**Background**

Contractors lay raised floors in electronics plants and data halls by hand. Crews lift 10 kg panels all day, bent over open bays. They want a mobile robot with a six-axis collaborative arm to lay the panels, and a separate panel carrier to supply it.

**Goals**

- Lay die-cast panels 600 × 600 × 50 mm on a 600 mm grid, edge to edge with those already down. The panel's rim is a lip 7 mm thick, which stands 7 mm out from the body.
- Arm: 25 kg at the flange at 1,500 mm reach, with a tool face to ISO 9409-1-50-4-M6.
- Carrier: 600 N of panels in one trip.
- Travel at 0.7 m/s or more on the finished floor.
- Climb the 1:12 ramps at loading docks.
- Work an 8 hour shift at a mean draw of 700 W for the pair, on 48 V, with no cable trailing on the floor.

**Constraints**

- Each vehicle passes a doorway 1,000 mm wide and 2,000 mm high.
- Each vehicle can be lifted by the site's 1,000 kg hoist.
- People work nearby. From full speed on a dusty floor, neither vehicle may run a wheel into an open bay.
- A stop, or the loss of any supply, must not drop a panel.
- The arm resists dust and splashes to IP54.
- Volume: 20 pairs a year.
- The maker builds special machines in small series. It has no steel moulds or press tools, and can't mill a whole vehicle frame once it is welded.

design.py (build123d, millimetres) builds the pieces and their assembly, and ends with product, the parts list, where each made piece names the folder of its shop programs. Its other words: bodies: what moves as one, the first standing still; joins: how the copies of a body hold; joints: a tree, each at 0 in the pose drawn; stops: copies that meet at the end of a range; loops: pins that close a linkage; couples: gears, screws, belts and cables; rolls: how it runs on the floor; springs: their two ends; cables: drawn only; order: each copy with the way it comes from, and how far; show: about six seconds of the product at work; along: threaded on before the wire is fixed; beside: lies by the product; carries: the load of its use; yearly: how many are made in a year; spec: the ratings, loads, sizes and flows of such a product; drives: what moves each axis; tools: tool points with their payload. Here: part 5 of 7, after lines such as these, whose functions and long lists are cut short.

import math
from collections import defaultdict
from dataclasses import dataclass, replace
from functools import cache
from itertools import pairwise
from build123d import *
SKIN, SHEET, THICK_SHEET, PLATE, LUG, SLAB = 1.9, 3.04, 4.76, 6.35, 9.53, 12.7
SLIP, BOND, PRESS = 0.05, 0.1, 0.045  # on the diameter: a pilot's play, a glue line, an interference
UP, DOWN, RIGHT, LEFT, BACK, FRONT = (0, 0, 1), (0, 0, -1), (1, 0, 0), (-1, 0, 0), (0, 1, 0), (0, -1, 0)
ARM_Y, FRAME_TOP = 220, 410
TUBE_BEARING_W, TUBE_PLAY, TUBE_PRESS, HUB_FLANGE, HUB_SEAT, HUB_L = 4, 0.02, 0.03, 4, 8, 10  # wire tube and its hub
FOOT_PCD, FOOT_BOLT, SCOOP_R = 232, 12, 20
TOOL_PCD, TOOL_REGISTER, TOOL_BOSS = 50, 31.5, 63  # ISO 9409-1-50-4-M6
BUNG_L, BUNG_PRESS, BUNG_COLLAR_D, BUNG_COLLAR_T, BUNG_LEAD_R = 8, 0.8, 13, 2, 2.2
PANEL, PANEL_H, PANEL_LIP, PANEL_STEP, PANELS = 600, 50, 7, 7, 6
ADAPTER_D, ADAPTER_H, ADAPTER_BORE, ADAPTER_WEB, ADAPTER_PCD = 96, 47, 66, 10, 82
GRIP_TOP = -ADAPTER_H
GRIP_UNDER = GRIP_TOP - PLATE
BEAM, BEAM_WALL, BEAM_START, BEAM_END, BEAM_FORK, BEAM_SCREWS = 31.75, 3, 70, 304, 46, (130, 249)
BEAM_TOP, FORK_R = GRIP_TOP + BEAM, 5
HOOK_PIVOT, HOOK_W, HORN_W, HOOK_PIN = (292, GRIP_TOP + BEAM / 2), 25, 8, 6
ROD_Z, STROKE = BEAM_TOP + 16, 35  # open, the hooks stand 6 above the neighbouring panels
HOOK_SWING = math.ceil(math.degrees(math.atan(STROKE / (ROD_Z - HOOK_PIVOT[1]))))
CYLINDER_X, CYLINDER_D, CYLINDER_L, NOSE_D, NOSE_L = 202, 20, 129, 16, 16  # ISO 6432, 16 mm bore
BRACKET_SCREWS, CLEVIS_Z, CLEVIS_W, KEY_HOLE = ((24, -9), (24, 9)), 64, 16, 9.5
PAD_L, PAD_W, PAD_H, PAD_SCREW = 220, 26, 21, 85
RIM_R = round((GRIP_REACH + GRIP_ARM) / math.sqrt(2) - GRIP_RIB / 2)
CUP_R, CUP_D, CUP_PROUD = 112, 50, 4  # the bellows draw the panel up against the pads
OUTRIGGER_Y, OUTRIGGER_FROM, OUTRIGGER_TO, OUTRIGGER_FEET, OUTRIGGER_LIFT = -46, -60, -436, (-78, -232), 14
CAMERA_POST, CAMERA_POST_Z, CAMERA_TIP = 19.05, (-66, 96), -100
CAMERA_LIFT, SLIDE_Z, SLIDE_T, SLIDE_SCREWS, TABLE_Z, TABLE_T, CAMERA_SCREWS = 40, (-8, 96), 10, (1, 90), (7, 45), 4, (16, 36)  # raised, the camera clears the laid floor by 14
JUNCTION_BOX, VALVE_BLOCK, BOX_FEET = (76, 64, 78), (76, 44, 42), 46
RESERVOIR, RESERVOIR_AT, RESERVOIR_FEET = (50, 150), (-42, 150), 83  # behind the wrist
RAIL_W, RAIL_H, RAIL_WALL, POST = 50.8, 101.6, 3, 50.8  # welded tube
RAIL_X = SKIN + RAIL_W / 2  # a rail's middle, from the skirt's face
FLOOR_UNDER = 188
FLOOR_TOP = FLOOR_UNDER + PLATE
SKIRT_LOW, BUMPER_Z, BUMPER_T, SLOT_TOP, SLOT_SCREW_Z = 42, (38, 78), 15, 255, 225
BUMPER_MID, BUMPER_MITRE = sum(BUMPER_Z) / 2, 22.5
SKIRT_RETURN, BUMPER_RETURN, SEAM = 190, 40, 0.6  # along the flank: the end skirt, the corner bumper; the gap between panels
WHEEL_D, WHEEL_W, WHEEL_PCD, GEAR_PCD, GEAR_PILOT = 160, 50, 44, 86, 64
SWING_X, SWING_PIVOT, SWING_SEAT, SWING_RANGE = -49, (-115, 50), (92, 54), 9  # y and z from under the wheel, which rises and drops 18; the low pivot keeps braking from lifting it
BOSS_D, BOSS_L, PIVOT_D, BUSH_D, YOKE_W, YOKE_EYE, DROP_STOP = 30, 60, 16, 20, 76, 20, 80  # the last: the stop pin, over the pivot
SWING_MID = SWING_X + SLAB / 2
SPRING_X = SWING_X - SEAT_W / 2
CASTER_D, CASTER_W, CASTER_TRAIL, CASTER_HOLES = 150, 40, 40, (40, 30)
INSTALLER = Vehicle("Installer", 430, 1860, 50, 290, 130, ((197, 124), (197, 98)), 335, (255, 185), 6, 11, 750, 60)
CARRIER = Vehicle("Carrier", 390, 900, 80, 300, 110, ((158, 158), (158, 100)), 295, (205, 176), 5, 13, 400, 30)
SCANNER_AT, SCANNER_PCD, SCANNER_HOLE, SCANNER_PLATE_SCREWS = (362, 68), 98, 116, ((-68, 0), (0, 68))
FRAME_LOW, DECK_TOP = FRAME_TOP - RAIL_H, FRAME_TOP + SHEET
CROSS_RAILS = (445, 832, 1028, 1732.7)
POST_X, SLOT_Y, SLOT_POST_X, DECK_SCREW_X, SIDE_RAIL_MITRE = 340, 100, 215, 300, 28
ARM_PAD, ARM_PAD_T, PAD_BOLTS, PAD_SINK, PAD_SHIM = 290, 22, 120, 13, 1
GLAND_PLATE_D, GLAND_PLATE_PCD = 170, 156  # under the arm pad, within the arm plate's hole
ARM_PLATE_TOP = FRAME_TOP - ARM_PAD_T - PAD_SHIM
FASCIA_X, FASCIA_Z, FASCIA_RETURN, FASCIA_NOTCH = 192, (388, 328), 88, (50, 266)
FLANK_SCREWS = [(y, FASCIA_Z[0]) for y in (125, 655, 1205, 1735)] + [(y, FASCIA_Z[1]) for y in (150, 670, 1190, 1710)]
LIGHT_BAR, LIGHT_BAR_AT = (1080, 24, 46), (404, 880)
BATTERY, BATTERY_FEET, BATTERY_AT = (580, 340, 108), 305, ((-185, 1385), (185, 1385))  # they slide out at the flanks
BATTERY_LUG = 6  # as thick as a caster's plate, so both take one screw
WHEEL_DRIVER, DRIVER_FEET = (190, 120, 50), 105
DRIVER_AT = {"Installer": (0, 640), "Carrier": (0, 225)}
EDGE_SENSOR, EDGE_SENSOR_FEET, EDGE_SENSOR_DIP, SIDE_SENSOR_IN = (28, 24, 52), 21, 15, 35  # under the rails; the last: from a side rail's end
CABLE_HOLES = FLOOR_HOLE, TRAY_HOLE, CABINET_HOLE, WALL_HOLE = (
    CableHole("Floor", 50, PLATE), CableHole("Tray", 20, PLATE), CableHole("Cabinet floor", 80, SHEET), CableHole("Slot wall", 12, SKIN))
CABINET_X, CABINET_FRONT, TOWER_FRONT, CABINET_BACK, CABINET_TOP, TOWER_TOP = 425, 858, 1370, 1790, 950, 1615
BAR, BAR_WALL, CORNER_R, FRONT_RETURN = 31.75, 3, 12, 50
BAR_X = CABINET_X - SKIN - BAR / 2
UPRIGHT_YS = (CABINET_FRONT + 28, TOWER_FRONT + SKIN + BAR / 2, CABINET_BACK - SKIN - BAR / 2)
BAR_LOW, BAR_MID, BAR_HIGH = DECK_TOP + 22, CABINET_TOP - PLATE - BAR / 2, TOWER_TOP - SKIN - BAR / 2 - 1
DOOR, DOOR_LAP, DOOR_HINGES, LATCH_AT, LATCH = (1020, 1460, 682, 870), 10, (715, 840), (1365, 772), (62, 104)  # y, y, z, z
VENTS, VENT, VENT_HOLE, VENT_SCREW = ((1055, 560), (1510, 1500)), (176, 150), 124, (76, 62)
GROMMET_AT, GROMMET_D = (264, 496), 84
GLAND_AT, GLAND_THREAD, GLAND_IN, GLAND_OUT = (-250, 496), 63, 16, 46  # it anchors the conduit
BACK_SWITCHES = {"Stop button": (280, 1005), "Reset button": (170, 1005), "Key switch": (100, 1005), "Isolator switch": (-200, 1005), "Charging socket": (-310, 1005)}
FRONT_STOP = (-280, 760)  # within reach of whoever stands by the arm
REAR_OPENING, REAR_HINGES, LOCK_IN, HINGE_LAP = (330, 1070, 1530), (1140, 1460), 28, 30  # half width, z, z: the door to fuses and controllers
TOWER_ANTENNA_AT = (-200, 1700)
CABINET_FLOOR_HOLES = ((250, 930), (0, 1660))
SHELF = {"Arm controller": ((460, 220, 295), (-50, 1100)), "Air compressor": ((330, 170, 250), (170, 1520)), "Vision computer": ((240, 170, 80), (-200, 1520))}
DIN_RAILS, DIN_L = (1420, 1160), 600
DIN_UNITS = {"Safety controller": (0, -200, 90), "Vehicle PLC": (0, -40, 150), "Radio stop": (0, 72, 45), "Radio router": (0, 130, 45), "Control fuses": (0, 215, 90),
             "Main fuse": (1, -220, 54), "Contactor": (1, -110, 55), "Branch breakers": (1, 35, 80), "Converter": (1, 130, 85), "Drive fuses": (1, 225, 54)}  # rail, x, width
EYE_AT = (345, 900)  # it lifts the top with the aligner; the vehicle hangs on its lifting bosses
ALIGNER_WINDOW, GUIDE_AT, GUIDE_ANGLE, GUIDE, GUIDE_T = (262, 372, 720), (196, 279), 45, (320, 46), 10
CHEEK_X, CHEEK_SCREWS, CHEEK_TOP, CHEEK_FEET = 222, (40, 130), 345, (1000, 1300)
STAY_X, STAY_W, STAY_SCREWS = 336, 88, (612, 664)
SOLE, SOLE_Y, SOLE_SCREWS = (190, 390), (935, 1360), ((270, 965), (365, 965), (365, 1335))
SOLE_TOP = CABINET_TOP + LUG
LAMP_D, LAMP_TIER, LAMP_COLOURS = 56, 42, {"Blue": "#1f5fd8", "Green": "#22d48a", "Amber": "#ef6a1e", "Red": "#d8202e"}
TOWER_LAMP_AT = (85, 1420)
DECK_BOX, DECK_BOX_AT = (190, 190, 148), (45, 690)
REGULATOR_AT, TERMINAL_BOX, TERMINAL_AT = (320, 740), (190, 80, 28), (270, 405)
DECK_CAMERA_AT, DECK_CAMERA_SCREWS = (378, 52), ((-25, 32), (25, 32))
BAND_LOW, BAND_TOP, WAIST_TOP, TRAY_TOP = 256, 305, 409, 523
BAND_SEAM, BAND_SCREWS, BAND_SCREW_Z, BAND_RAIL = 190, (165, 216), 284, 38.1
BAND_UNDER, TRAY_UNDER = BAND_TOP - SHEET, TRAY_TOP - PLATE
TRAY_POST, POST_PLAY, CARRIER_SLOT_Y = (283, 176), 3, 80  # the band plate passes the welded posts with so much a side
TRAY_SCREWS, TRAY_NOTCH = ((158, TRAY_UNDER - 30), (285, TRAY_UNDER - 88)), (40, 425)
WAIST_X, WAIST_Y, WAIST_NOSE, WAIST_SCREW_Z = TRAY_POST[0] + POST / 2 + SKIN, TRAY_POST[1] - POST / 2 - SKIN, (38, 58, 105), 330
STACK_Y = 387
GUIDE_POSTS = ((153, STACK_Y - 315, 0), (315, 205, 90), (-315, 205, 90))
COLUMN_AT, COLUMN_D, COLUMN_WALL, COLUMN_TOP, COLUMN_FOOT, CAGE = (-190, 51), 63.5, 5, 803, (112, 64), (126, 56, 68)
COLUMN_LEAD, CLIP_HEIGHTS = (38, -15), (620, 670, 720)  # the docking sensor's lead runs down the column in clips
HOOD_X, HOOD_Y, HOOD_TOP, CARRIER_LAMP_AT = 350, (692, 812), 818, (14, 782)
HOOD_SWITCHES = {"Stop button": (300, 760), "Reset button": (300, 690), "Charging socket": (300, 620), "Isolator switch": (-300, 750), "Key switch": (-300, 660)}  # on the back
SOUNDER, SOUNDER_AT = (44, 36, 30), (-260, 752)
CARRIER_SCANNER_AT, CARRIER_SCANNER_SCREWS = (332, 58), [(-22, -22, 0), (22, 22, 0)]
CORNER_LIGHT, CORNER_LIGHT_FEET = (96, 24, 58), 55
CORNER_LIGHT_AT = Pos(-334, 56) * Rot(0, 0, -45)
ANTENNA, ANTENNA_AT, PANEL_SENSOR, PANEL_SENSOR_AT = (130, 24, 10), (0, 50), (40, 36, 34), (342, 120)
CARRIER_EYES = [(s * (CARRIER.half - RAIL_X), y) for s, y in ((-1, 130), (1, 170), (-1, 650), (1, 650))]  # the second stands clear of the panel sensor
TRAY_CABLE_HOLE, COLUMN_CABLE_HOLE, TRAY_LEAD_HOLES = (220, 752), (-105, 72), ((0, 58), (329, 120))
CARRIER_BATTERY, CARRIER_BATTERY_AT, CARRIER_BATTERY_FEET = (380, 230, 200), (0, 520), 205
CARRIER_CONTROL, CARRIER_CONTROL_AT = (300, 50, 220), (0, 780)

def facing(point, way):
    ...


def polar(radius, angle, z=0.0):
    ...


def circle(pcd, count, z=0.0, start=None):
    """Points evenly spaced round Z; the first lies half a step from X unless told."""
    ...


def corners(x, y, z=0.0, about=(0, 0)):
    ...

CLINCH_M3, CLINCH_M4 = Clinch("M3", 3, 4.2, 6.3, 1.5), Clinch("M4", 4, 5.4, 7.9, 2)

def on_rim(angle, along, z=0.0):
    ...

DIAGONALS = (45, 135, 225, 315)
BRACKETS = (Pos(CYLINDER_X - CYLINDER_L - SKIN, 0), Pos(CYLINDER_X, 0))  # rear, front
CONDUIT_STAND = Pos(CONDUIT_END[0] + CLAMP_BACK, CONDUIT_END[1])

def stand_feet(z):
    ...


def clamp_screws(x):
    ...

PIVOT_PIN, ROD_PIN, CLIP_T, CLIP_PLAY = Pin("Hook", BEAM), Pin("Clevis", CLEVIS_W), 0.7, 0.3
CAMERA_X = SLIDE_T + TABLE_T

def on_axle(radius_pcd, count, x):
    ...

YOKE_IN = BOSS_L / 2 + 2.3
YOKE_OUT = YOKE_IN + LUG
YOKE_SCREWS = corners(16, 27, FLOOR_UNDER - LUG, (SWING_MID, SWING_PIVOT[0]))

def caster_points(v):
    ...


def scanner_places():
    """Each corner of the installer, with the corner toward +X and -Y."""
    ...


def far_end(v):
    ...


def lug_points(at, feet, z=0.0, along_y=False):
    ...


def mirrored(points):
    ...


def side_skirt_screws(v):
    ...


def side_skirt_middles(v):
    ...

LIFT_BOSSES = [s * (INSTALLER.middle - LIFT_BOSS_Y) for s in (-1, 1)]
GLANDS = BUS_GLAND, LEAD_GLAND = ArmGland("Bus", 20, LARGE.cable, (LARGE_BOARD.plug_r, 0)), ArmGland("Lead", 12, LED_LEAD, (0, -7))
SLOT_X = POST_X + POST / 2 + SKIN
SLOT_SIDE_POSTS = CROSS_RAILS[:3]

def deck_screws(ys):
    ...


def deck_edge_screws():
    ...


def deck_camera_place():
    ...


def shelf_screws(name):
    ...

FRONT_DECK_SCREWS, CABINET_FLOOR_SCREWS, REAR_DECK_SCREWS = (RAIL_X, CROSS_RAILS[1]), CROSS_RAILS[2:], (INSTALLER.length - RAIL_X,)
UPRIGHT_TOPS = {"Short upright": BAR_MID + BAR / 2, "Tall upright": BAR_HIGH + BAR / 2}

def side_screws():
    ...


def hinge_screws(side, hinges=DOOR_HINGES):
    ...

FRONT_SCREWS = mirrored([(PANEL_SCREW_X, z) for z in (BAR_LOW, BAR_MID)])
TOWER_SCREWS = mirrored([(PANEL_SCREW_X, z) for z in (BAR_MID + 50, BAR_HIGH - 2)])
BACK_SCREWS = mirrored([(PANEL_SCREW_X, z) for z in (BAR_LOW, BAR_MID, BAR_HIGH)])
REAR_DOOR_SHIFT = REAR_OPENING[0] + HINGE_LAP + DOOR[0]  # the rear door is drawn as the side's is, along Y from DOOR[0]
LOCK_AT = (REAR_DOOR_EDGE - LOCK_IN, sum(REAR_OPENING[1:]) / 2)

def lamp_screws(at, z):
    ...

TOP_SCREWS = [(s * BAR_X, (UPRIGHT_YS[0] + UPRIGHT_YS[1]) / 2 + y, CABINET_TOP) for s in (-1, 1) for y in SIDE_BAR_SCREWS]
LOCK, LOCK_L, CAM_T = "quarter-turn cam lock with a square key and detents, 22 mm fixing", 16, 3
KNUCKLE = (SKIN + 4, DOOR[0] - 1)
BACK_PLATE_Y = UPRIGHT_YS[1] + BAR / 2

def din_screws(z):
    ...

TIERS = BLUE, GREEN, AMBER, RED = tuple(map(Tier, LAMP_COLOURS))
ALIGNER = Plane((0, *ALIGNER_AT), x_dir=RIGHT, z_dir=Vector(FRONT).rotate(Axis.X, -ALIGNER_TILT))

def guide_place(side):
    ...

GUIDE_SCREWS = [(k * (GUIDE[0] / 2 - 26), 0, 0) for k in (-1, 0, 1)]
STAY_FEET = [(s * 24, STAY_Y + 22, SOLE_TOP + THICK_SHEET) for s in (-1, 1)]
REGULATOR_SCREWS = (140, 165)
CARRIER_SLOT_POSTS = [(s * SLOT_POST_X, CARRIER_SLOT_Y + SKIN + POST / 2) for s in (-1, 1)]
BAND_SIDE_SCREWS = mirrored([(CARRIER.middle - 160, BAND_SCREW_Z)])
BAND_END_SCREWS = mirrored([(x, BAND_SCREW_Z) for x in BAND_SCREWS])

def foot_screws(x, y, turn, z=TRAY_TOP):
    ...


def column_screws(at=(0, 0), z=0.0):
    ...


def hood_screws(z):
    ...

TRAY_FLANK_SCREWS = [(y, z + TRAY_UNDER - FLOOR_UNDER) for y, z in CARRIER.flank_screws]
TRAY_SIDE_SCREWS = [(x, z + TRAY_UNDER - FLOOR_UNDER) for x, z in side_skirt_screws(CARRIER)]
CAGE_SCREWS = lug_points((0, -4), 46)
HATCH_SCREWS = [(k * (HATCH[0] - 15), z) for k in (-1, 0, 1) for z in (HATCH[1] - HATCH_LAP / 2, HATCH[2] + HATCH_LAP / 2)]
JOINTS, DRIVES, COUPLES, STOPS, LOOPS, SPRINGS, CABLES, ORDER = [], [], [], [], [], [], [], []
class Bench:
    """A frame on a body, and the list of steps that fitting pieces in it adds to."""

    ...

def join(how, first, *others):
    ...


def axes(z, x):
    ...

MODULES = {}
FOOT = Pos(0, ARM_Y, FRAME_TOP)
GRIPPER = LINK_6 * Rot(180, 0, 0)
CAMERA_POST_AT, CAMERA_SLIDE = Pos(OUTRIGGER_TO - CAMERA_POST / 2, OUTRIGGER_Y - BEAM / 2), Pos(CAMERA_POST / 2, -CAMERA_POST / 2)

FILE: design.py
def fit_hook(tool, number):
    x, z = HOOK_PIVOT
    hook, piston = f"hook {number}", f"piston {number}"
    tool.put("Gripper beam")
    tool.screw("Cap", 5, 8, [(r, 0, GRIP_TOP + BEAM_WALL) for r in BEAM_SCREWS], travel=45)
    nose = Pos(CYLINDER_X, 0, ROD_Z) * Rot(0, 90, 0)
    rear, front = map(tool.moved, BRACKETS)
    feet, nut = [(*p, BEAM_TOP + SKIN) for p in BRACKET_SCREWS], Pos(0, 0, ROD_Z) * Rot(0, 90, 0) * Rot(0, 0, 30)
    rear.put("Cylinder bracket")
    rear.screw("Button", 3, 6, feet)
    barrel_copy, rod = tool.step([tool.copy("Hook cylinder", nose), tool.copy("Hook piston", nose, piston)], RIGHT, 250)
    rear.put("Nose nut", Pos(-8, 0) * nut, LEFT, 30)
    front.put("Cylinder bracket", way=RIGHT, travel=110)
    front.screw("Button", 3, 6, feet, travel=40)
    front.put("Nose nut", Pos(SKIN, 0) * nut, RIGHT, 100)
    tool.put("Rod clevis", nose, RIGHT, 60, piston)
    tool.put("Hook finger", way=RIGHT, travel=60, body=hook)
    for pin, level, body in ((PIVOT_PIN, z, tool.body), (ROD_PIN, ROD_Z, piston)):
        seat = tool.moved(Pos(x, -pin.grip / 2, level) * axes(BACK, DOWN), body)
        seat.put(f"{pin.name} pin", way=DOWN, travel=pin.grip + 10)
        seat.put("Pin clip", (0, 0, pin.grip + CLIP_PLAY), LEFT, 20)
    JOINTS.append({"name": piston, "type": "slide", "on": tool.body, "moves": piston, "at": tool.point((CYLINDER_X, 0, ROD_Z)), "axis": tool.way(LEFT), "range": [0, STROKE]})
    tool.hinge(hook, hook, (x, 0, z), FRONT, range=[0, HOOK_SWING])
    LOOPS.append({"between": [hook, piston], "at": tool.point((x, 0, ROD_Z)), "axis": tool.way(FRONT), "type": "slot", "along": tool.way(UP)})
    STOPS.extend({"joint": piston, "at": end, "between": [rod, barrel_copy]} for end in (0, STROKE))
    DRIVES.append({"joint": piston, "by": [barrel_copy, rod], "rated": 100, "peak": 120, "speed": 100, "brake": True})


def fit_gripper(steps):
    flange = Bench(GRIPPER, "tool", steps)
    adapter = flange.aside()
    adapter.dowels(6, 12, [(TOOL_PCD / 2, 0, -7)], adapter.put("Gripper adapter"))
    flange.fit("gripper adapter", adapter, DOWN)
    flange.screw("Cap", 6, 20, circle(TOOL_PCD, 4, -ADAPTER_WEB), DOWN)
    tool = flange.aside()
    tool.put("Gripper plate")
    for k in range(4):
        fit_hook(tool.moved(Rot(0, 0, 90 * k)), k + 1)
    for angle in DIAGONALS:
        tool.put("Suction cup", polar(CUP_R, angle, GRIP_UNDER), DOWN, 60)
        tool.put("Cup nut", polar(CUP_R, angle, GRIP_TOP), UP, 40)
        tool.put("Contact pad", Rot(0, 0, angle) * Pos(RIM_R, 0, GRIP_UNDER), DOWN, 60)
        tool.screw("Cap", 4, 20, [on_rim(angle, s * PAD_SCREW, GRIP_UNDER - 14) for s in (-1, 1)], DOWN)
    for angle, name in zip(DIAGONALS, ("Junction box", "Valve block")):
        tool.put(name, Rot(0, 0, angle) * Pos(RIM_R, 0, GRIP_TOP) * Rot(0, 0, 90))
        tool.screw("Cap", 4, 10, [on_rim(angle, s * BOX_FEET, GRIP_TOP + 4) for s in (-1, 1)], dry=True)
    tool.put("Vacuum reservoir", (*RESERVOIR_AT, GRIP_TOP))
    tool.screw("Cap", 4, 10, lug_points(RESERVOIR_AT, RESERVOIR_FEET, GRIP_TOP + 4, True))
    tool.put_all("Outrigger spacer", [(x, OUTRIGGER_Y, GRIP_TOP) for x in OUTRIGGER_FEET])
    tool.put("Outrigger", (0, OUTRIGGER_Y, 0))
    tool.screw("Cap", 5, 25, [(x, OUTRIGGER_Y, GRIP_TOP + OUTRIGGER_LIFT + BEAM_WALL) for x in OUTRIGGER_FEET], travel=60)
    post = tool.moved(CAMERA_POST_AT)
    post.put("Camera post", way=FRONT)
    post.screw("Cap", 4, 10, [(0, BEAM_WALL, GRIP_TOP + OUTRIGGER_LIFT + BEAM / 2 + s * 7) for s in (-1, 1)], BACK, 45)
    lift = post.moved(CAMERA_SLIDE)
    slide, table = lift.step([lift.copy("Camera slide"), lift.copy("Camera table", body="camera")], FRONT)
    lift.screw("Cap", 4, 25, [(-CAMERA_POST, 0, z) for z in SLIDE_SCREWS], LEFT)
    camera = lift.moved(Pos(CAMERA_X, 0), "camera")
    camera.put("Seat camera", way=FRONT)
    camera.screw("Cap", 3, 20, [(12.5, 0, z) for z in CAMERA_SCREWS], RIGHT)
    JOINTS.append({"name": "camera lift", "type": "slide", "on": tool.body, "moves": "camera", "at": lift.point((SLIDE_T / 2, 0, sum(TABLE_Z) / 2)), "axis": lift.way(UP), "range": [0, CAMERA_LIFT]})
    STOPS.extend({"joint": "camera lift", "at": end, "between": [table, slide]} for end in (0, CAMERA_LIFT))
    DRIVES.append({"joint": "camera lift", "by": [slide, table], "rated": 22, "peak": 30, "speed": 100})
    stand = tool.moved(CONDUIT_STAND)
    stand.put("Conduit stand")
    stand.screw("Cap", 4, 8, stand_feet(GRIP_TOP + SHEET))
    stand.put("Conduit clamp")
    stand.screw("Cap", 4, 10, clamp_screws(SHEET), RIGHT, dry=True)
    flange.fit("gripper", tool, DOWN, 150)
    flange.screw("Cap", 5, 16, circle(ADAPTER_PCD, 4, GRIP_UNDER), DOWN)


def flanks(bench, v):
    """Benches on a vehicle's two flanks, with the outer face on y = 0 as on its front."""
    return [bench.moved(end * Pos(v.half, v.middle) * Rot(0, 0, 90)) for end in (Location(), far_end(v))]


def ends(bench, v):
    return [bench, bench.moved(far_end(v))]


def skin_screws(bench, points, y=0.0):
    """They hold covers only, by 3 mm of thread in a steel tube's wall."""
    bench.screw("Button", 5, 8, [(x, y, z) for x, z in points], FRONT)


def weld_lower_frame(bench, v):
    plate, rails = bench.put(f"{v.name} floor plate"), []
    for side, kind in (*((b, "end") for b in ends(bench, v)), *((b, "side") for b in flanks(bench, v))):
        join("weld", plate, tube := side.put(f"{v.name} {kind} rail", (0, RAIL_X, FLOOR_UNDER), DOWN, 150))
        rails.append((side, kind, tube))
    for side, kind, tube in rails:
        join("weld", side.put(f"{v.name} {kind} bumper bar", way=DOWN, travel=100), tube, *[other for _, k, other in rails if (kind, k) == ("end", "side")])
    return plate


HANDS = {"right": 1, "left": -1}


def fit_drive(bench, v, side):
    """A gear motor and wheel on a sprung swing arm, under the floor plate. The left drive mirrors the right, so both arms trail."""
    swing, wheel, hand = f"{v.name.lower()} {side} swing", f"{v.name.lower()} {side} wheel", HANDS[side]
    handed, out, inward = lambda points: [(hand * x, y, z) for x, y, z in points], (hand, 0, 0), (-hand, 0, 0)
    arm, seat_at, spring_top = bench.moved(body=swing).aside(), (hand * SPRING_X, *SWING_SEAT), (hand * SPRING_X, SWING_SEAT[0], FLOOR_UNDER)
    axle, pivot = Pos(hand * SWING_X, 0, WHEEL_D / 2) * axes(out, BACK), Pos(hand * SWING_MID, *SWING_PIVOT) * axes(out, BACK)
    plate = arm.put("Swing arm", ((hand - 1) * SWING_MID, 0, 0))
    boss, seat = arm.put("Swing boss", pivot, inward, 80), arm.put("Spring seat", seat_at, inward, 50)
    join("weld", plate, boss, seat)
    arm.put("Spring guide", facing(seat_at, DOWN), travel=60)
    arm.screw("Sunk", 8, 20, [(*seat_at[:2], seat_at[2] - PLATE)], DOWN, dry=True)
    join("press", boss, *[arm.put("Swing bush", pivot * Rot(turn, 0, 0) * Pos(0, 0, BOSS_L / 2), way, 30) for turn, way in ((0, out), (180, inward))])
    motor_case, flange = arm.step([arm.copy(f"{v.name} wheel motor", axle), arm.copy(f"{v.name} wheel flange", axle, wheel)], inward, 60)
    arm.screw("Cap", 6, 20, handed(on_axle(GEAR_PCD, 6, SWING_X + SLAB)), out)
    tyre = arm.put("Drive wheel", axle * Pos(0, 0, 24), out, 60, wheel)
    arm.moved(body=wheel).screw("Cap", 6, 20, handed(on_axle(WHEEL_PCD, 6, SWING_X + 34)), out)
    yoke = bench.moved(Pos(hand * SWING_MID, SWING_PIVOT[0])).aside()
    join("weld", yoke.put("Swing yoke"), *yoke.put_all("Yoke cheek", [(s * (YOKE_IN + LUG / 2), 0, 0) for s in (-1, 1)], DOWN, 50))
    yoke.fit(swing, arm, DOWN, 200)
    for rise in (0, DROP_STOP):
        pin = Bench(bench.frame * Pos(0, 0, rise) * pivot * Pos(0, 0, -YOKE_OUT), bench.body, yoke.steps)
        stop = pin.put("Swing pin", way=DOWN, travel=95)
        pin.put("Pin washer", (0, 0, 2 * YOKE_OUT), travel=40)
        pin.screw("Cap", 8, 16, [(0, 0, 2 * YOKE_OUT + 2)], travel=50)
    bench.put("Spring guide", spring_top, DOWN, 200)
    bench.screw("Sunk", 8, 20, [(*spring_top[:2], FLOOR_TOP)], dry=True)
    spring = bench.put(f"{v.name} spring", seat_at, DOWN, 200)
    bench.fit(swing + " yoke", yoke, DOWN, 200)  # jacked up against the spring
    bench.screw("Cap", 8, 16, handed(YOKE_SCREWS), DOWN, travel=180)
    bench.hinge(swing, swing, tuple(pivot.position), RIGHT, range=[-SWING_RANGE, SWING_RANGE])
    arm.hinge(wheel, wheel, (0, 0, WHEEL_D / 2), RIGHT)
    STOPS.extend({"joint": swing, "at": at, "between": [plate, other]} for at, other in ((-SWING_RANGE, stop), (SWING_RANGE, f"{v.name} floor plate-1")))
    SPRINGS.append({"copy": spring, "from": bench.on(spring_top), "to": arm.on(seat_at)})
    DRIVES.append({"joint": wheel, "by": [motor_case, flange], "rated": v.rated, "peak": 2.5 * v.rated, "speed": 502, "brake": True})  # 0.7 m/s
    WHEELS[v.name].append([wheel, tyre])


def fit_running_gear(bench, v):
    for k, at in enumerate(caster_points(v), 1):
        fork, wheel = f"{v.name.lower()} caster {k}", f"{v.name.lower()} caster wheel {k}"
        caster, axle = bench.moved(Pos(*at)), Pos(0, CASTER_TRAIL, CASTER_D / 2) * axes(RIGHT, BACK)
        *_, tyre = caster.step([caster.copy("Caster plate"), caster.copy("Caster fork", body=fork), caster.copy("Caster wheel", axle, wheel)], DOWN, 200)
        caster.screw("Cap", 8, 12, corners(*CASTER_HOLES, FLOOR_UNDER - 6), DOWN)
        caster.hinge(fork, fork, (0, 0, FLOOR_UNDER - 10))
        caster.moved(body=fork).hinge(wheel, wheel, tuple(axle.position), RIGHT)
        WHEELS[v.name].append([wheel, tyre])
    for side, hand in HANDS.items():
        fit_drive(bench.moved(Pos(hand * v.track, v.middle)), v, side)
    join("snap", f"{v.name} floor plate-1", bench.put("Floor grommet", (0, v.middle - 95, FLOOR_UNDER), travel=20))
    for sides, places in ((ends(bench, v), v.end_sensors), (flanks(bench, v), v.side_sensors)):
        for side in sides:
            side.put_all("Edge sensor", [(x, RAIL_X, FLOOR_UNDER - RAIL_H) for x in places], DOWN, 100)
            side.screw("Cap", 4, 8, [p for x in places for p in lug_points((x, RAIL_X), EDGE_SENSOR_FEET, FLOOR_UNDER - RAIL_H - 3)], DOWN)
    bench.put("Wheel driver", (*DRIVER_AT[v.name], FLOOR_TOP))
    bench.screw("Cap", 5, 8, lug_points(DRIVER_AT[v.name], DRIVER_FEET, FLOOR_TOP + 3))


def fit_skirts(bench, v):
    end_skirts, side_skirts = [], []
    for end in ends(bench, v):
        end_skirts.append(end.put(f"{v.name} end skirt", way=FRONT))
        if v is INSTALLER:
            end.put_all("Right corner cover", [Location()], FRONT)
            end.put_all("Left corner cover", [Location()], FRONT)
        skin_screws(end, mirrored(v.end_screws))
    for flank in flanks(bench, v):
        side_skirts.append(flank.put_all(f"{v.name} side skirt", [(y - v.middle, 0, 0) for y in side_skirt_middles(v)], FRONT))
        skin_screws(flank, mirrored([(v.middle - y, z) for y, z in v.flank_screws]) + [(y - v.middle + x, z) for y in side_skirt_middles(v) for x, z in side_skirt_screws(v)])
    for end, skirt in zip(ends(bench, v), end_skirts):
        join("glue", skirt, end.put(f"{v.name} bumper switch", way=FRONT, travel=v.middle + 20), end.put(f"{v.name} end bumper", way=FRONT, travel=50))
        for corner in (end.moved(Pos(v.half, 0)), end.moved(Pos(-v.half, 0) * Rot(0, 0, -90))):
            reach, over = v.cut + BUMPER_RETURN / 2, Pos(0, 0, 2 * BUMPER_MID) * Rot(0, 180, 0)
            for name, place, turn in (("Bumper return", Pos(-reach, 0), Location()), ("Bumper return", Pos(0, reach) * Rot(0, 0, 90), over),
                                      (f"{v.name} corner bumper", Pos(-v.cut / 2, v.cut / 2) * Rot(0, 0, 45), Location())):
                join("glue", skirt, corner.moved(place).put(name, turn, FRONT, 50))
    for flank, skirts in zip(flanks(bench, v), side_skirts):
        join("glue", flank.put(f"{v.name} side bumper", way=FRONT, travel=50), *skirts)


def weld_installer_frame(bench):
    v = INSTALLER
    floor = weld_lower_frame(bench, v)
    slot_posts = [(s * SLOT_POST_X, SLOT_Y + SKIN + POST / 2, FLOOR_TOP) for s in (-1, 1)]
    arm_posts = bench.put_all("Arm post", slot_posts)
    rear_posts = bench.moved(far_end(v)).put_all("Short post", slot_posts)
    side_posts = [bench.put_all("Short post", [Pos(s * POST_X, y, FLOOR_TOP) * Rot(0, 0, 90 * s) for s in (-1, 1)]) for y in SLOT_SIDE_POSTS]
    join("weld", floor, *arm_posts, *rear_posts, *sum(side_posts, []))
    cross = [bench.put("Deck cross rail", (0, y, FRAME_TOP)) for y in CROSS_RAILS]
    for rail_copy, posts in zip(cross, (*side_posts, rear_posts)):
        join("weld", rail_copy, *posts)
    sides = [flank.put("Deck side rail", (0, RAIL_X, FRAME_TOP), FRONT) for flank in flanks(bench, v)]
    for side, flank in zip(sides, flanks(bench, v)):
        join("weld", side, *cross, *flank.put_all("Lifting boss", [facing((x, SKIN, FRAME_TOP - RAIL_H / 2), FRONT) for x in LIFT_BOSSES], FRONT, 80))
    arm_plate = bench.put("Arm plate", (0, ARM_Y, ARM_PLATE_TOP))
    front, rear = (end.put("Deck end rail", (0, RAIL_X, FRAME_TOP), FRONT) for end in ends(bench, v))
    join("weld", arm_plate, *arm_posts, cross[0], front)
    for end_rail in (front, rear):
        join("weld", end_rail, *sides)
    return sides


def fit_installer_base(bench):
    v = INSTALLER
    fit_running_gear(bench, v)
    for at in BATTERY_AT:
        bench.put("Installer battery", Pos(*at, FLOOR_TOP) * Rot(0, 0, 90), (math.copysign(1, at[0]), 0, 0), 450)
        bench.screw("Cap", 8, 12, lug_points(at, BATTERY_FEET, FLOOR_TOP + BATTERY_LUG, True))
    for end in ends(bench, v):
        end.put("Installer end slot wall", way=FRONT)
        skin_screws(end, mirrored([(SLOT_POST_X, SLOT_SCREW_Z)]), SLOT_Y)
    for flank, side in zip(flanks(bench, v), (1, -1)):
        wall = flank.put("Installer side slot wall", (0, v.half - SLOT_X, 0), FRONT)
        join("snap", wall, flank.put("Slot wall grommet", facing((0, v.half - SLOT_X + SKIN, SLOT_SCREW_Z), FRONT), FRONT, 100))
        skin_screws(flank, [(side * (y - v.middle), SLOT_SCREW_Z) for y in SLOT_SIDE_POSTS], v.half - SLOT_X)
        at = (side * LIGHT_BAR_AT[0], LIGHT_BAR_AT[1])
        bench.put("Light bar", Pos(*at, FLOOR_TOP) * Rot(0, 0, 90), (side, 0, 0))
        bench.screw("Cap", 4, 8, lug_points(at, LIGHT_BAR[0] / 2 + 8, FLOOR_TOP + 3, True), dry=True)
    for k, place in enumerate(scanner_places(), 1):
        corner = bench.moved(place * Pos(0, 0, FLOOR_TOP))
        scanner = corner.aside()
        scanner.put("Corner scanner")
        scanner.put("Scanner plate", travel=80)
        scanner.screw("Cap", 3, 10, circle(SCANNER_PCD - 3, 2, SHEET, 45), dry=True)
        corner.fit(f"scanner {k}", scanner, path=[corner.way((0, 0, 52)), corner.way((200, -200, 0))])
        corner.screw("Cap", 5, 8, [(x, y, SHEET) for x, y in SCANNER_PLATE_SCREWS[:1]], beyond=lambda p: [corner.way((0, -200, 0))])
        corner.screw("Cap", 5, 8, [(x, y, SHEET) for x, y in SCANNER_PLATE_SCREWS[1:]], beyond=lambda p: [corner.way((200, 0, 0))])


def fit_fascias(bench):
    for end in ends(bench, INSTALLER):
        end.put("End fascia", way=FRONT)
        skin_screws(end, mirrored([(FASCIA_X, z) for z in FASCIA_Z]))
    for flank in flanks(bench, INSTALLER):
        flank.put("Side fascia", way=FRONT)
        skin_screws(flank, [(y - INSTALLER.middle, z) for y, z in FLANK_SCREWS])


WHEELS = defaultdict(list)

def weld_cabinet_frame(bench, deck_rails):
    uprights = []
    for side, deck_rail_copy in zip((1, -1), deck_rails):
        row = [bench.put(name, Pos(side * BAR_X, y, (FRAME_TOP + UPRIGHT_TOPS[name]) / 2) * Rot(0, 0, 90 * side) * Rot(0, -90, 0))
               for name, y in zip(("Short upright", "Tall upright", "Tall upright"), UPRIGHT_YS)]
        join("weld", deck_rail_copy, *row)
        for k, name, z in ((0, "Cabinet side bar", BAR_MID), (1, "Tower side bar", BAR_HIGH)):
            join("weld", bench.put(name, Pos(side * BAR_X, (UPRIGHT_YS[k] + UPRIGHT_YS[k + 1]) / 2, z) * Rot(0, 0, 90), (side, 0, 0)), *row[k:k + 2])
        uprights.append(row)
    front = CABINET_FRONT + SKIN + BAR / 2
    for k, name, y, turn, levels in ((0, "Cross bar", front, 0, (BAR_LOW, BAR_MID)), (1, "Tower bar", UPRIGHT_YS[1], 0, (BAR_MID + 50, BAR_HIGH - 2)), (2, "Cross bar", UPRIGHT_YS[2], 180, (BAR_LOW, BAR_MID, BAR_HIGH))):
        for z in levels:
            join("weld", bench.put(name, Pos(0, y, z) * Rot(0, 0, turn), BACK if turn else FRONT), uprights[0][k], uprights[1][k])


def fit_switch(wall, name, x, z):
    """wall: a bench on a panel's outer face, which looks toward -Y."""
    wall.put(name, facing((x, 0, z), FRONT), FRONT, 80)
    wall.put("Switch nut", facing((x, SKIN, z), BACK), BACK, 60)


def fit_lamp(bench, hood, at, z, turn=0):
    bench.clinch(CLINCH_M4, hood, lamp_screws(at, z - SKIN), DOWN)
    lamp = bench.moved(Pos(*at, z) * Rot(0, 0, turn))
    lamp.step([lamp.copy("Lamp base"), *(lamp.copy(f"{tier.name} lamp tier", facing(((k - 2) * LAMP_TIER, 0, LAMP_D / 2 + 5), RIGHT)) for k, tier in enumerate(TIERS))])
    bench.screw("Cap", 4, 8, lamp_screws(at, z + 4), dry=True)


def hang_door(wall, door, hinges, shuts, **more):
    """wall: a bench on a panel's outer face, which looks toward +X."""
    for z in hinges:
        leaves = door.step([wall.copy("Hinge frame leaf", (0, 0, z)), door.copy("Hinge door leaf", (0, 0, z))], RIGHT, 50)
    door.screw("Button", 3, 6, [(SKIN + 2, y, z) for y, z in hinge_screws(1, hinges)], RIGHT)
    wall.fit(door.body, door, RIGHT)
    wall.screw("Button", 3, 8, [(SKIN + 2, y, z) for y, z in hinge_screws(-1, hinges)], RIGHT)
    wall.hinge(door.body, door.body, (*KNUCKLE, hinges[0]), DOWN, range=[0, 180], holds_by=leaves, **more)
    STOPS.append({"joint": door.body, "at": 0, "between": shuts})


def fit_rear_door(wall, back):
    door = wall.moved(body="rear door").aside()
    sheet = door.put("Rear door")
    door.clinch(CLINCH_M3, sheet, [(0, y, z) for y, z in hinge_screws(1, REAR_HINGES)], LEFT)
    lock = door.moved(Pos(SKIN, *LOCK_AT) * axes(RIGHT, BACK))
    body, plug = lock.step([lock.copy("Lock body"), lock.copy("Lock barrel", body="rear lock")], UP, 40)
    lock.put("Switch nut", Pos(0, 0, -SKIN) * Rot(180, 0, 0), DOWN, 40)
    hang_door(wall, door, REAR_HINGES, [sheet, back], after={"rear lock": 90})
    lock.steps = wall.steps
    cam, washer = lock.moved(body="rear lock"), -LOCK_L - SLIP - CAM_T
    cam.put("Lock cam", way=DOWN, travel=40)
    cam.put("Cam washer", (0, 0, washer - 1), DOWN, 20)
    cam.screw("Cap", 4, 8, [(0, 0, washer - 1)], DOWN)
    lock.hinge("rear lock", "rear lock", range=[0, 90], holds_by=[body, plug])
    STOPS.extend({"joint": "rear lock", "at": end, "between": [plug, body]} for end in (0, 90))


def fit_cabinet(bench):
    floor = bench.put("Cabinet floor", way=FRONT, travel=1000)
    join("snap", floor, *bench.put_all("Cabinet floor grommet", [(*at, FRAME_TOP) for at in CABINET_FLOOR_HOLES], travel=20))
    bench.screw("Button", 5, 8, deck_screws(CABINET_FLOOR_SCREWS))
    for name, (_, at) in SHELF.items():
        bench.put(name, (*at, DECK_TOP), path=[[0, 0, 60], [0, 1000, 0]])
        bench.screw("Cap", 5, 8, shelf_screws(name))
    behind = bench.moved(Pos(0, BACK_PLATE_Y + SHEET) * Rot(0, 0, 180))
    board = behind.aside()
    board.put("Back plate")
    for z in DIN_RAILS:
        board.put("Mounting rail", (0, 0, z), FRONT)
        board.screw("Button", 5, 8, [(x, -1, z) for x, z in din_screws(z)], FRONT)
    for name, (k, x, width) in DIN_UNITS.items():
        for shift in (0, width + 10) if name == "Contactor" else (0,):
            join("snap", f"Mounting rail-{k + 1}", board.put(name, (x + shift, 0, DIN_RAILS[k]), FRONT))
    behind.fit("back plate", board, path=[[0, 150, 0], [0, 0, 900]])
    skin_screws(behind, TOWER_SCREWS)

    for side, name in ((1, "Cabinet right side"), (-1, "Cabinet left side")):
        out, wall = (side, 0, 0), bench.aside()
        sheet, inner = wall.put(name), side * (CABINET_X - SKIN)
        wall.clinch(CLINCH_M4, sheet, [(inner, y, z) for at in VENTS for y, z, _ in corners(*VENT_SCREW, about=at)], (-side, 0, 0))
        if side > 0:
            wall.clinch(CLINCH_M3, sheet, [(inner, y, z) for y, z in hinge_screws(-1)], LEFT)
        for (y, z), vent in zip(VENTS, ("Filter fan", "Outlet grille")):
            wall.put(vent, Pos(side * CABINET_X, y, z) * axes(out, (0, side, 0)), out)
            wall.screw("Button", 4, 12, [(side * (CABINET_X + 8), a, b) for a, b, _ in corners(*VENT_SCREW, about=(y, z))], out)
        bench.fit(name.lower(), wall, out)
        bench.screw("Button", 5, 8, [(side * CABINET_X, y, z) for y, z in side_screws()], out)
    flank = bench.moved(Pos(CABINET_X, 0))
    door = flank.moved(body="door").aside()
    sheet = door.put("Service door")
    door.clinch(CLINCH_M3, sheet, [(0, y, z) for y, z in hinge_screws(1)], LEFT)
    join("snap", sheet, door.put("Door pull", (0, *LATCH_AT), RIGHT, 50))
    hang_door(flank, door, DOOR_HINGES, [sheet, "Cabinet right side-1"])

    front = bench.moved(Pos(0, CABINET_FRONT))
    face = front.aside()
    wall = face.put("Cabinet front")
    fit_switch(face, "Stop button", *FRONT_STOP)
    face.put("Conduit gland", facing((GLAND_AT[0], 0, GLAND_AT[1]), FRONT), FRONT, 40)
    face.put("Gland nut", facing((GLAND_AT[0], SKIN, GLAND_AT[1]), BACK), BACK, 40)
    front.fit("cabinet front", face, FRONT)
    skin_screws(front, FRONT_SCREWS)
    join("snap", wall, front.put("Grommet", facing((GROMMET_AT[0], 0, GROMMET_AT[1]), FRONT), FRONT))
    bench.put("Cabinet top", path=[[0, 0, 8], [0, -600, 0]])
    bench.screw("Button", 5, 12, TOP_SCREWS)
    hood = bench.aside()
    fit_lamp(hood, top := hood.put("Tower hood"), TOWER_LAMP_AT, TOWER_TOP, 180)
    hood.clinch(CLINCH_M4, top, lug_points(TOWER_ANTENNA_AT, ANTENNA[0] / 2 + 8, TOWER_TOP - SKIN), DOWN)
    hood.put("Radio antenna", (*TOWER_ANTENNA_AT, TOWER_TOP))
    hood.screw("Cap", 4, 8, lug_points(TOWER_ANTENNA_AT, ANTENNA[0] / 2 + 8, TOWER_TOP + 3), dry=True)
    bench.fit("tower hood", hood)
    skin_screws(bench, TOWER_SCREWS, TOWER_FRONT)
    rear = bench.moved(Pos(0, CABINET_BACK) * Rot(0, 0, 180))
    back = rear.aside()
    sheet = back.put("Cabinet back")
    back.clinch(CLINCH_M3, sheet, [(y - REAR_DOOR_SHIFT, SKIN, z) for y, z in hinge_screws(-1, REAR_HINGES)], BACK)
    for name, at in BACK_SWITCHES.items():
        fit_switch(back, name, *at)
    fit_rear_door(back.moved(Rot(0, 0, -90) * Pos(0, -REAR_DOOR_SHIFT)), sheet)
    rear.fit("cabinet back", back, FRONT)
    skin_screws(rear, BACK_SCREWS)
    bench.put("Eye bolt", (*EYE_AT, CABINET_TOP))


def fit_aligner(bench):
    stand = bench.aside()
    slope = stand.moved(ALIGNER.location)
    slope.put("Aligner plate")
    for side, sole in ((1, "Right aligner sole"), (-1, "Left aligner sole")):
        guide = slope.moved(guide_place(side))
        guide.put("Aligner guide")
        guide.screw("Button", 5, 16, [(x, y, GUIDE_T) for x, y, _ in GUIDE_SCREWS])
        stand.put("Aligner cheek", (side * CHEEK_X, 0, 0), BACK)
        stand.put("Aligner stay", (side * STAY_X, 0, 0), BACK)
        slope.screw("Sunk", 5, 16, [(side * CHEEK_X, s, 0) for s in CHEEK_SCREWS] + [(side * STAY_X, s, 0) for s in STAY_SCREWS])
        stand.put(sole, way=DOWN)
        stand.screw("Sunk", 6, 20, [(side * CHEEK_X, y, CABINET_TOP) for y in CHEEK_FEET], DOWN)
        stand.screw("Cap", 6, 14, [(side * STAY_X + x, y, z) for x, y, z in STAY_FEET])
    bench.fit("aligner", stand, travel=800)
    for side in (-1, 1):
        bench.screw("Cap", 8, 16, [(side * x, y, SOLE_TOP) for x, y in SOLE_SCREWS], beyond=lambda p: [[side * 300, 0, 0]])


def fit_deck(bench):
    pad = bench.moved(FOOT)
    pad.put_all("Pad shim", corners(PAD_BOLTS, PAD_BOLTS, -ARM_PAD_T - PAD_SHIM))
    seat = pad.aside()
    seat.put("Arm pad")
    seat.put("Gland plate", (0, 0, -ARM_PAD_T), DOWN, 60)  # on flange sealant
    seat.screw("Cap", 5, 12, circle(GLAND_PLATE_PCD, 6, -ARM_PAD_T - THICK_SHEET), DOWN)
    for gland in GLANDS:
        seat.put(f"{gland.name} gland", facing((*gland.at, -ARM_PAD_T - THICK_SHEET), DOWN), DOWN, 40)
        seat.put(f"{gland.name} gland nut", facing((*gland.at, -ARM_PAD_T), UP), travel=40)
    pad.fit("arm pad", seat)
    pad.screw("Cap", FOOT_BOLT, 30, corners(PAD_BOLTS, PAD_BOLTS, -PAD_SINK))
    bench.put("Front deck", path=[[0, 0, 5], [0, -900, 0]])
    bench.put("Rear deck", far_end(INSTALLER), path=[[0, 0, 5], [0, 200, 0]])
    bench.screw("Button", 5, 8, deck_screws(FRONT_DECK_SCREWS + REAR_DECK_SCREWS) + deck_edge_screws())
    bench.step([bench.copy(name, (*DECK_BOX_AT, DECK_TOP)) for name in ("Deck box", "Deck display")])
    bench.screw("Cap", 5, 8, lug_points(DECK_BOX_AT, DECK_BOX[0] / 2 + 10, DECK_TOP + 3), dry=True)
    bench.put("Terminal box", (*TERMINAL_AT, DECK_TOP))
    bench.screw("Cap", 4, 8, lug_points(TERMINAL_AT, TERMINAL_BOX[0] / 2 + 8, DECK_TOP + 3), dry=True)
    stand = bench.moved(Pos(REGULATOR_AT[0] + 8, REGULATOR_AT[1], DECK_TOP))
    stand.put("Regulator post")
    stand.screw("Cap", 5, 12, lug_points((-8, 0), 14, PLATE, True))
    stand.put("Air regulator", (16, 0, 0), RIGHT)
    stand.screw("Cap", 4, 12, [(16 - PLATE, 0, z) for z in REGULATOR_SCREWS], LEFT)
    corner = bench.moved(deck_camera_place())
    corner.put("Camera bracket")
    corner.screw("Button", 4, 6, [(*p, SKIN) for p in DECK_CAMERA_SCREWS])
    corner.put("Floor camera", way=FRONT)
    corner.screw("Button", 3, 6, [(s * 22.5, -10, 32) for s in (-1, 1)])


def weld_carrier_frame(bench):
    v = CARRIER
    floor = weld_lower_frame(bench, v)
    tall = [end.put("Tray post", (s * TRAY_POST[0], TRAY_POST[1], FLOOR_TOP)) for end in ends(bench, v) for s in (-1, 1)]
    short = [end.put("Band post", (*at, FLOOR_TOP)) for end in ends(bench, v) for at in CARRIER_SLOT_POSTS]
    join("weld", floor, *tall, *short)
    for name, level, kinds in (("Band plate", BAND_UNDER, ("Band end rail", "Band side rail")), ("Tray", TRAY_UNDER, ("Carrier end rail", "Carrier side rail"))):
        tier = bench.aside()
        plate = tier.put(name)
        at = (0, RAIL_X, level) if name == "Tray" else (0, SKIN + BAND_RAIL / 2, level - BAND_RAIL / 2)
        for sides, kind in zip((ends(tier, v), flanks(tier, v)), kinds):
            join("weld", plate, *[side.put(kind, at, DOWN, 150) for side in sides])
        bench.fit("carrier " + name.lower(), tier)
        join("weld", plate, *(tall if name == "Tray" else short))


def fit_carrier(bench):
    v = CARRIER
    weld_carrier_frame(bench)
    fit_running_gear(bench, v)
    bench.put("Carrier battery", (*CARRIER_BATTERY_AT, FLOOR_TOP), travel=400)
    bench.screw("Cap", 8, 12, lug_points(CARRIER_BATTERY_AT, CARRIER_BATTERY_FEET, FLOOR_TOP + BATTERY_LUG))
    for flank in flanks(bench, v):
        for name, z in (("Carrier side slot wall", SLOT_SCREW_Z), ("Side waist", WAIST_SCREW_Z + 30)):
            flank.put(name, (0, v.half - WAIST_X, 0), FRONT)
            skin_screws(flank, mirrored([(v.middle - TRAY_POST[1], z)]), v.half - WAIST_X)
    for end in ends(bench, v):
        end.put("Carrier end slot wall", way=FRONT)
        skin_screws(end, mirrored([(SLOT_POST_X, SLOT_SCREW_Z)]), CARRIER_SLOT_Y)
        end.put("End waist", way=FRONT)
        skin_screws(end, mirrored([(TRAY_POST[0], WAIST_SCREW_Z)]), WAIST_Y)
        light, scanner = end.moved(CORNER_LIGHT_AT * Pos(0, 0, FLOOR_TOP)), end.moved(Pos(*CARRIER_SCANNER_AT, BAND_UNDER))
        light.put("Corner light", way=FRONT)
        light.screw("Cap", 4, 8, lug_points((0, 0), CORNER_LIGHT_FEET, 3), dry=True)
        scanner.step([scanner.copy("Carrier scanner"), scanner.copy("Scanner window")], tuple(Vector(1, -1).normalized()))
        scanner.screw("Sunk", 4, 10, [(x, y, SHEET) for x, y, _ in CARRIER_SCANNER_SCREWS])
    for end in ends(bench, v):
        for name in ("Middle band", "Short band", "Long band", "Tray end fascia"):
            end.put(name, way=FRONT)
        skin_screws(end, [*BAND_END_SCREWS, (255, BAND_SCREW_Z), *mirrored(TRAY_SCREWS)])
    for flank in flanks(bench, v):
        flank.put("Tray side fascia", way=FRONT)
        skin_screws(flank, BAND_SIDE_SCREWS + TRAY_SIDE_SCREWS + mirrored([(v.middle - y, z) for y, z in TRAY_FLANK_SCREWS]))
    fit_skirts(bench, v)

    for name, at, size, screw in (("Carrier controller", CARRIER_CONTROL_AT, CARRIER_CONTROL[0] + 24, 5), ("Radio antenna", ANTENNA_AT, ANTENNA[0] + 16, 4), ("Panel sensor", PANEL_SENSOR_AT, PANEL_SENSOR[0] + 14, 4)):
        bench.put(name, (*at, TRAY_TOP))
        bench.screw("Cap", screw, 8, lug_points(at, size / 2, TRAY_TOP + 3), dry=name == "Radio antenna")
    hood = bench.aside()
    top, back = hood.put("Carrier hood"), hood.moved(Pos(0, HOOD_Y[1]) * Rot(0, 0, 180))
    join("weld", top, hood.put("Hood front", (0, HOOD_Y[0], 0), FRONT), wall := back.put("Hood back", way=FRONT))
    back.clinch(CLINCH_M4, wall, [(x, SKIN, z) for x, z in HATCH_SCREWS], BACK)
    for name, at in HOOD_SWITCHES.items():
        fit_switch(back, name, *at)
    fit_lamp(hood, top, CARRIER_LAMP_AT, HOOD_TOP)
    hood.clinch(CLINCH_M4, top, lug_points(SOUNDER_AT, SOUNDER[0] / 2 + 7, HOOD_TOP - SKIN), DOWN)
    hood.put("Sounder", (*SOUNDER_AT, HOOD_TOP))
    hood.screw("Cap", 4, 8, lug_points(SOUNDER_AT, SOUNDER[0] / 2 + 7, HOOD_TOP + 4), dry=True)
    join("snap", "Tray-1", *[bench.put(f"{hole.name} grommet", (*at, TRAY_UNDER), travel=20) for hole, at in ((FLOOR_HOLE, TRAY_CABLE_HOLE), (TRAY_HOLE, COLUMN_CABLE_HOLE))])
    bench.fit("carrier hood", hood, travel=400)
    bench.screw("Button", 5, 8, hood_screws(TRAY_TOP + SKIN))
    back.steps = bench.steps
    back.put("Hood hatch", way=FRONT)  # once the leads are plugged in
    back.screw("Button", 4, 6, [(x, -SKIN, z) for x, z in HATCH_SCREWS], FRONT)
    bench.put_all("Eye bolt", [Pos(x, y, TRAY_TOP) * Rot(0, 0, 60) for x, y in CARRIER_EYES])
    for k, (x, y, turn) in enumerate(GUIDE_POSTS, 1):
        guide = bench.moved(Pos(x, y, TRAY_TOP) * Rot(0, 0, turn)).aside()
        guide.put("Post foot")
        guide.put("Guide post", (0, 0, LUG))
        guide.screw("Sunk", 8, 20, [(0, 0, 0)], DOWN)
        bench.fit(f"guide post {k}", guide, travel=400)
        bench.screw("Cap", 6, 16, foot_screws(x, y, turn, TRAY_TOP + LUG))
    column = bench.moved(Pos(*COLUMN_AT)).aside()
    foot, tube, head = (column.put(name, (0, 0, z)) for name, z in (("Column foot", TRAY_TOP), ("Sensor column", TRAY_TOP + LUG), ("Column head", COLUMN_TOP)))
    join("weld", tube, foot, head)
    beside = column.moved(Rot(0, 0, math.degrees(math.atan2(*COLUMN_LEAD[::-1]))))
    join("glue", tube, *beside.put_all("Cable clip", [(0, 0, z) for z in CLIP_HEIGHTS], RIGHT, 30))
    column.put("Sensor guard", (0, 0, COLUMN_TOP + LUG))
    column.put("Docking sensor", (0, CAGE_SCREWS[0][1], COLUMN_TOP + LUG + SHEET))
    column.screw("Cap", 4, 12, [(x, y, COLUMN_TOP + LUG + SHEET + 3) for x, y, _ in CAGE_SCREWS], dry=True)
    bench.fit("sensor column", column, travel=400)
    bench.screw("Cap", 6, 16, column_screws(COLUMN_AT, TRAY_TOP + LUG))
    below = "Tray-1"
    for k in range(PANELS):
        join("rests", below, below := bench.put("Floor panel", (0, STACK_Y, TRAY_TOP + k * PANEL_H), travel=400))


def through_shaft(axis, d):
    """From a board's angled plug round into the wire tube, and out at the output face."""
    module, output, j = MODULES[axis]
    z, bend = j.board_z - 2.5 * j.cable, 3.4 * d
    return [module.on((-j.board.plug_r, 0, z), RIGHT), module.on((-bend, 0, z), RIGHT), module.on((0, 0, z + bend), UP), output.on((0, 0, j.gear_top + HUB_L), UP)]


def beside_bus(axis, d, angle):
    """A thin lead's way through the wire tube, from the board to the output face. It twists with the bus cable over the tube's length."""
    module, output, j = MODULES[axis]
    r = BUNG_LEAD_R if axis == "tool roll" else (j.tube_bore - d) / 2 - 0.15
    return [module.on(polar(r, angle, j.encoder_back), UP), output.on(polar(r, angle, j.gear_top + HUB_L), UP)]


def from_plug(axis, way=RIGHT):
    """Out of the angled plug on the side of the housing's neck."""
    module, _, j = MODULES[axis]
    return module.on((j.board.plug_r, 0, j.board_z - 2.5 * j.cable), way)


def backward(points):
    return [[body, at, *([-v for v in w] for w in way)] for body, at, *way in points[::-1]]
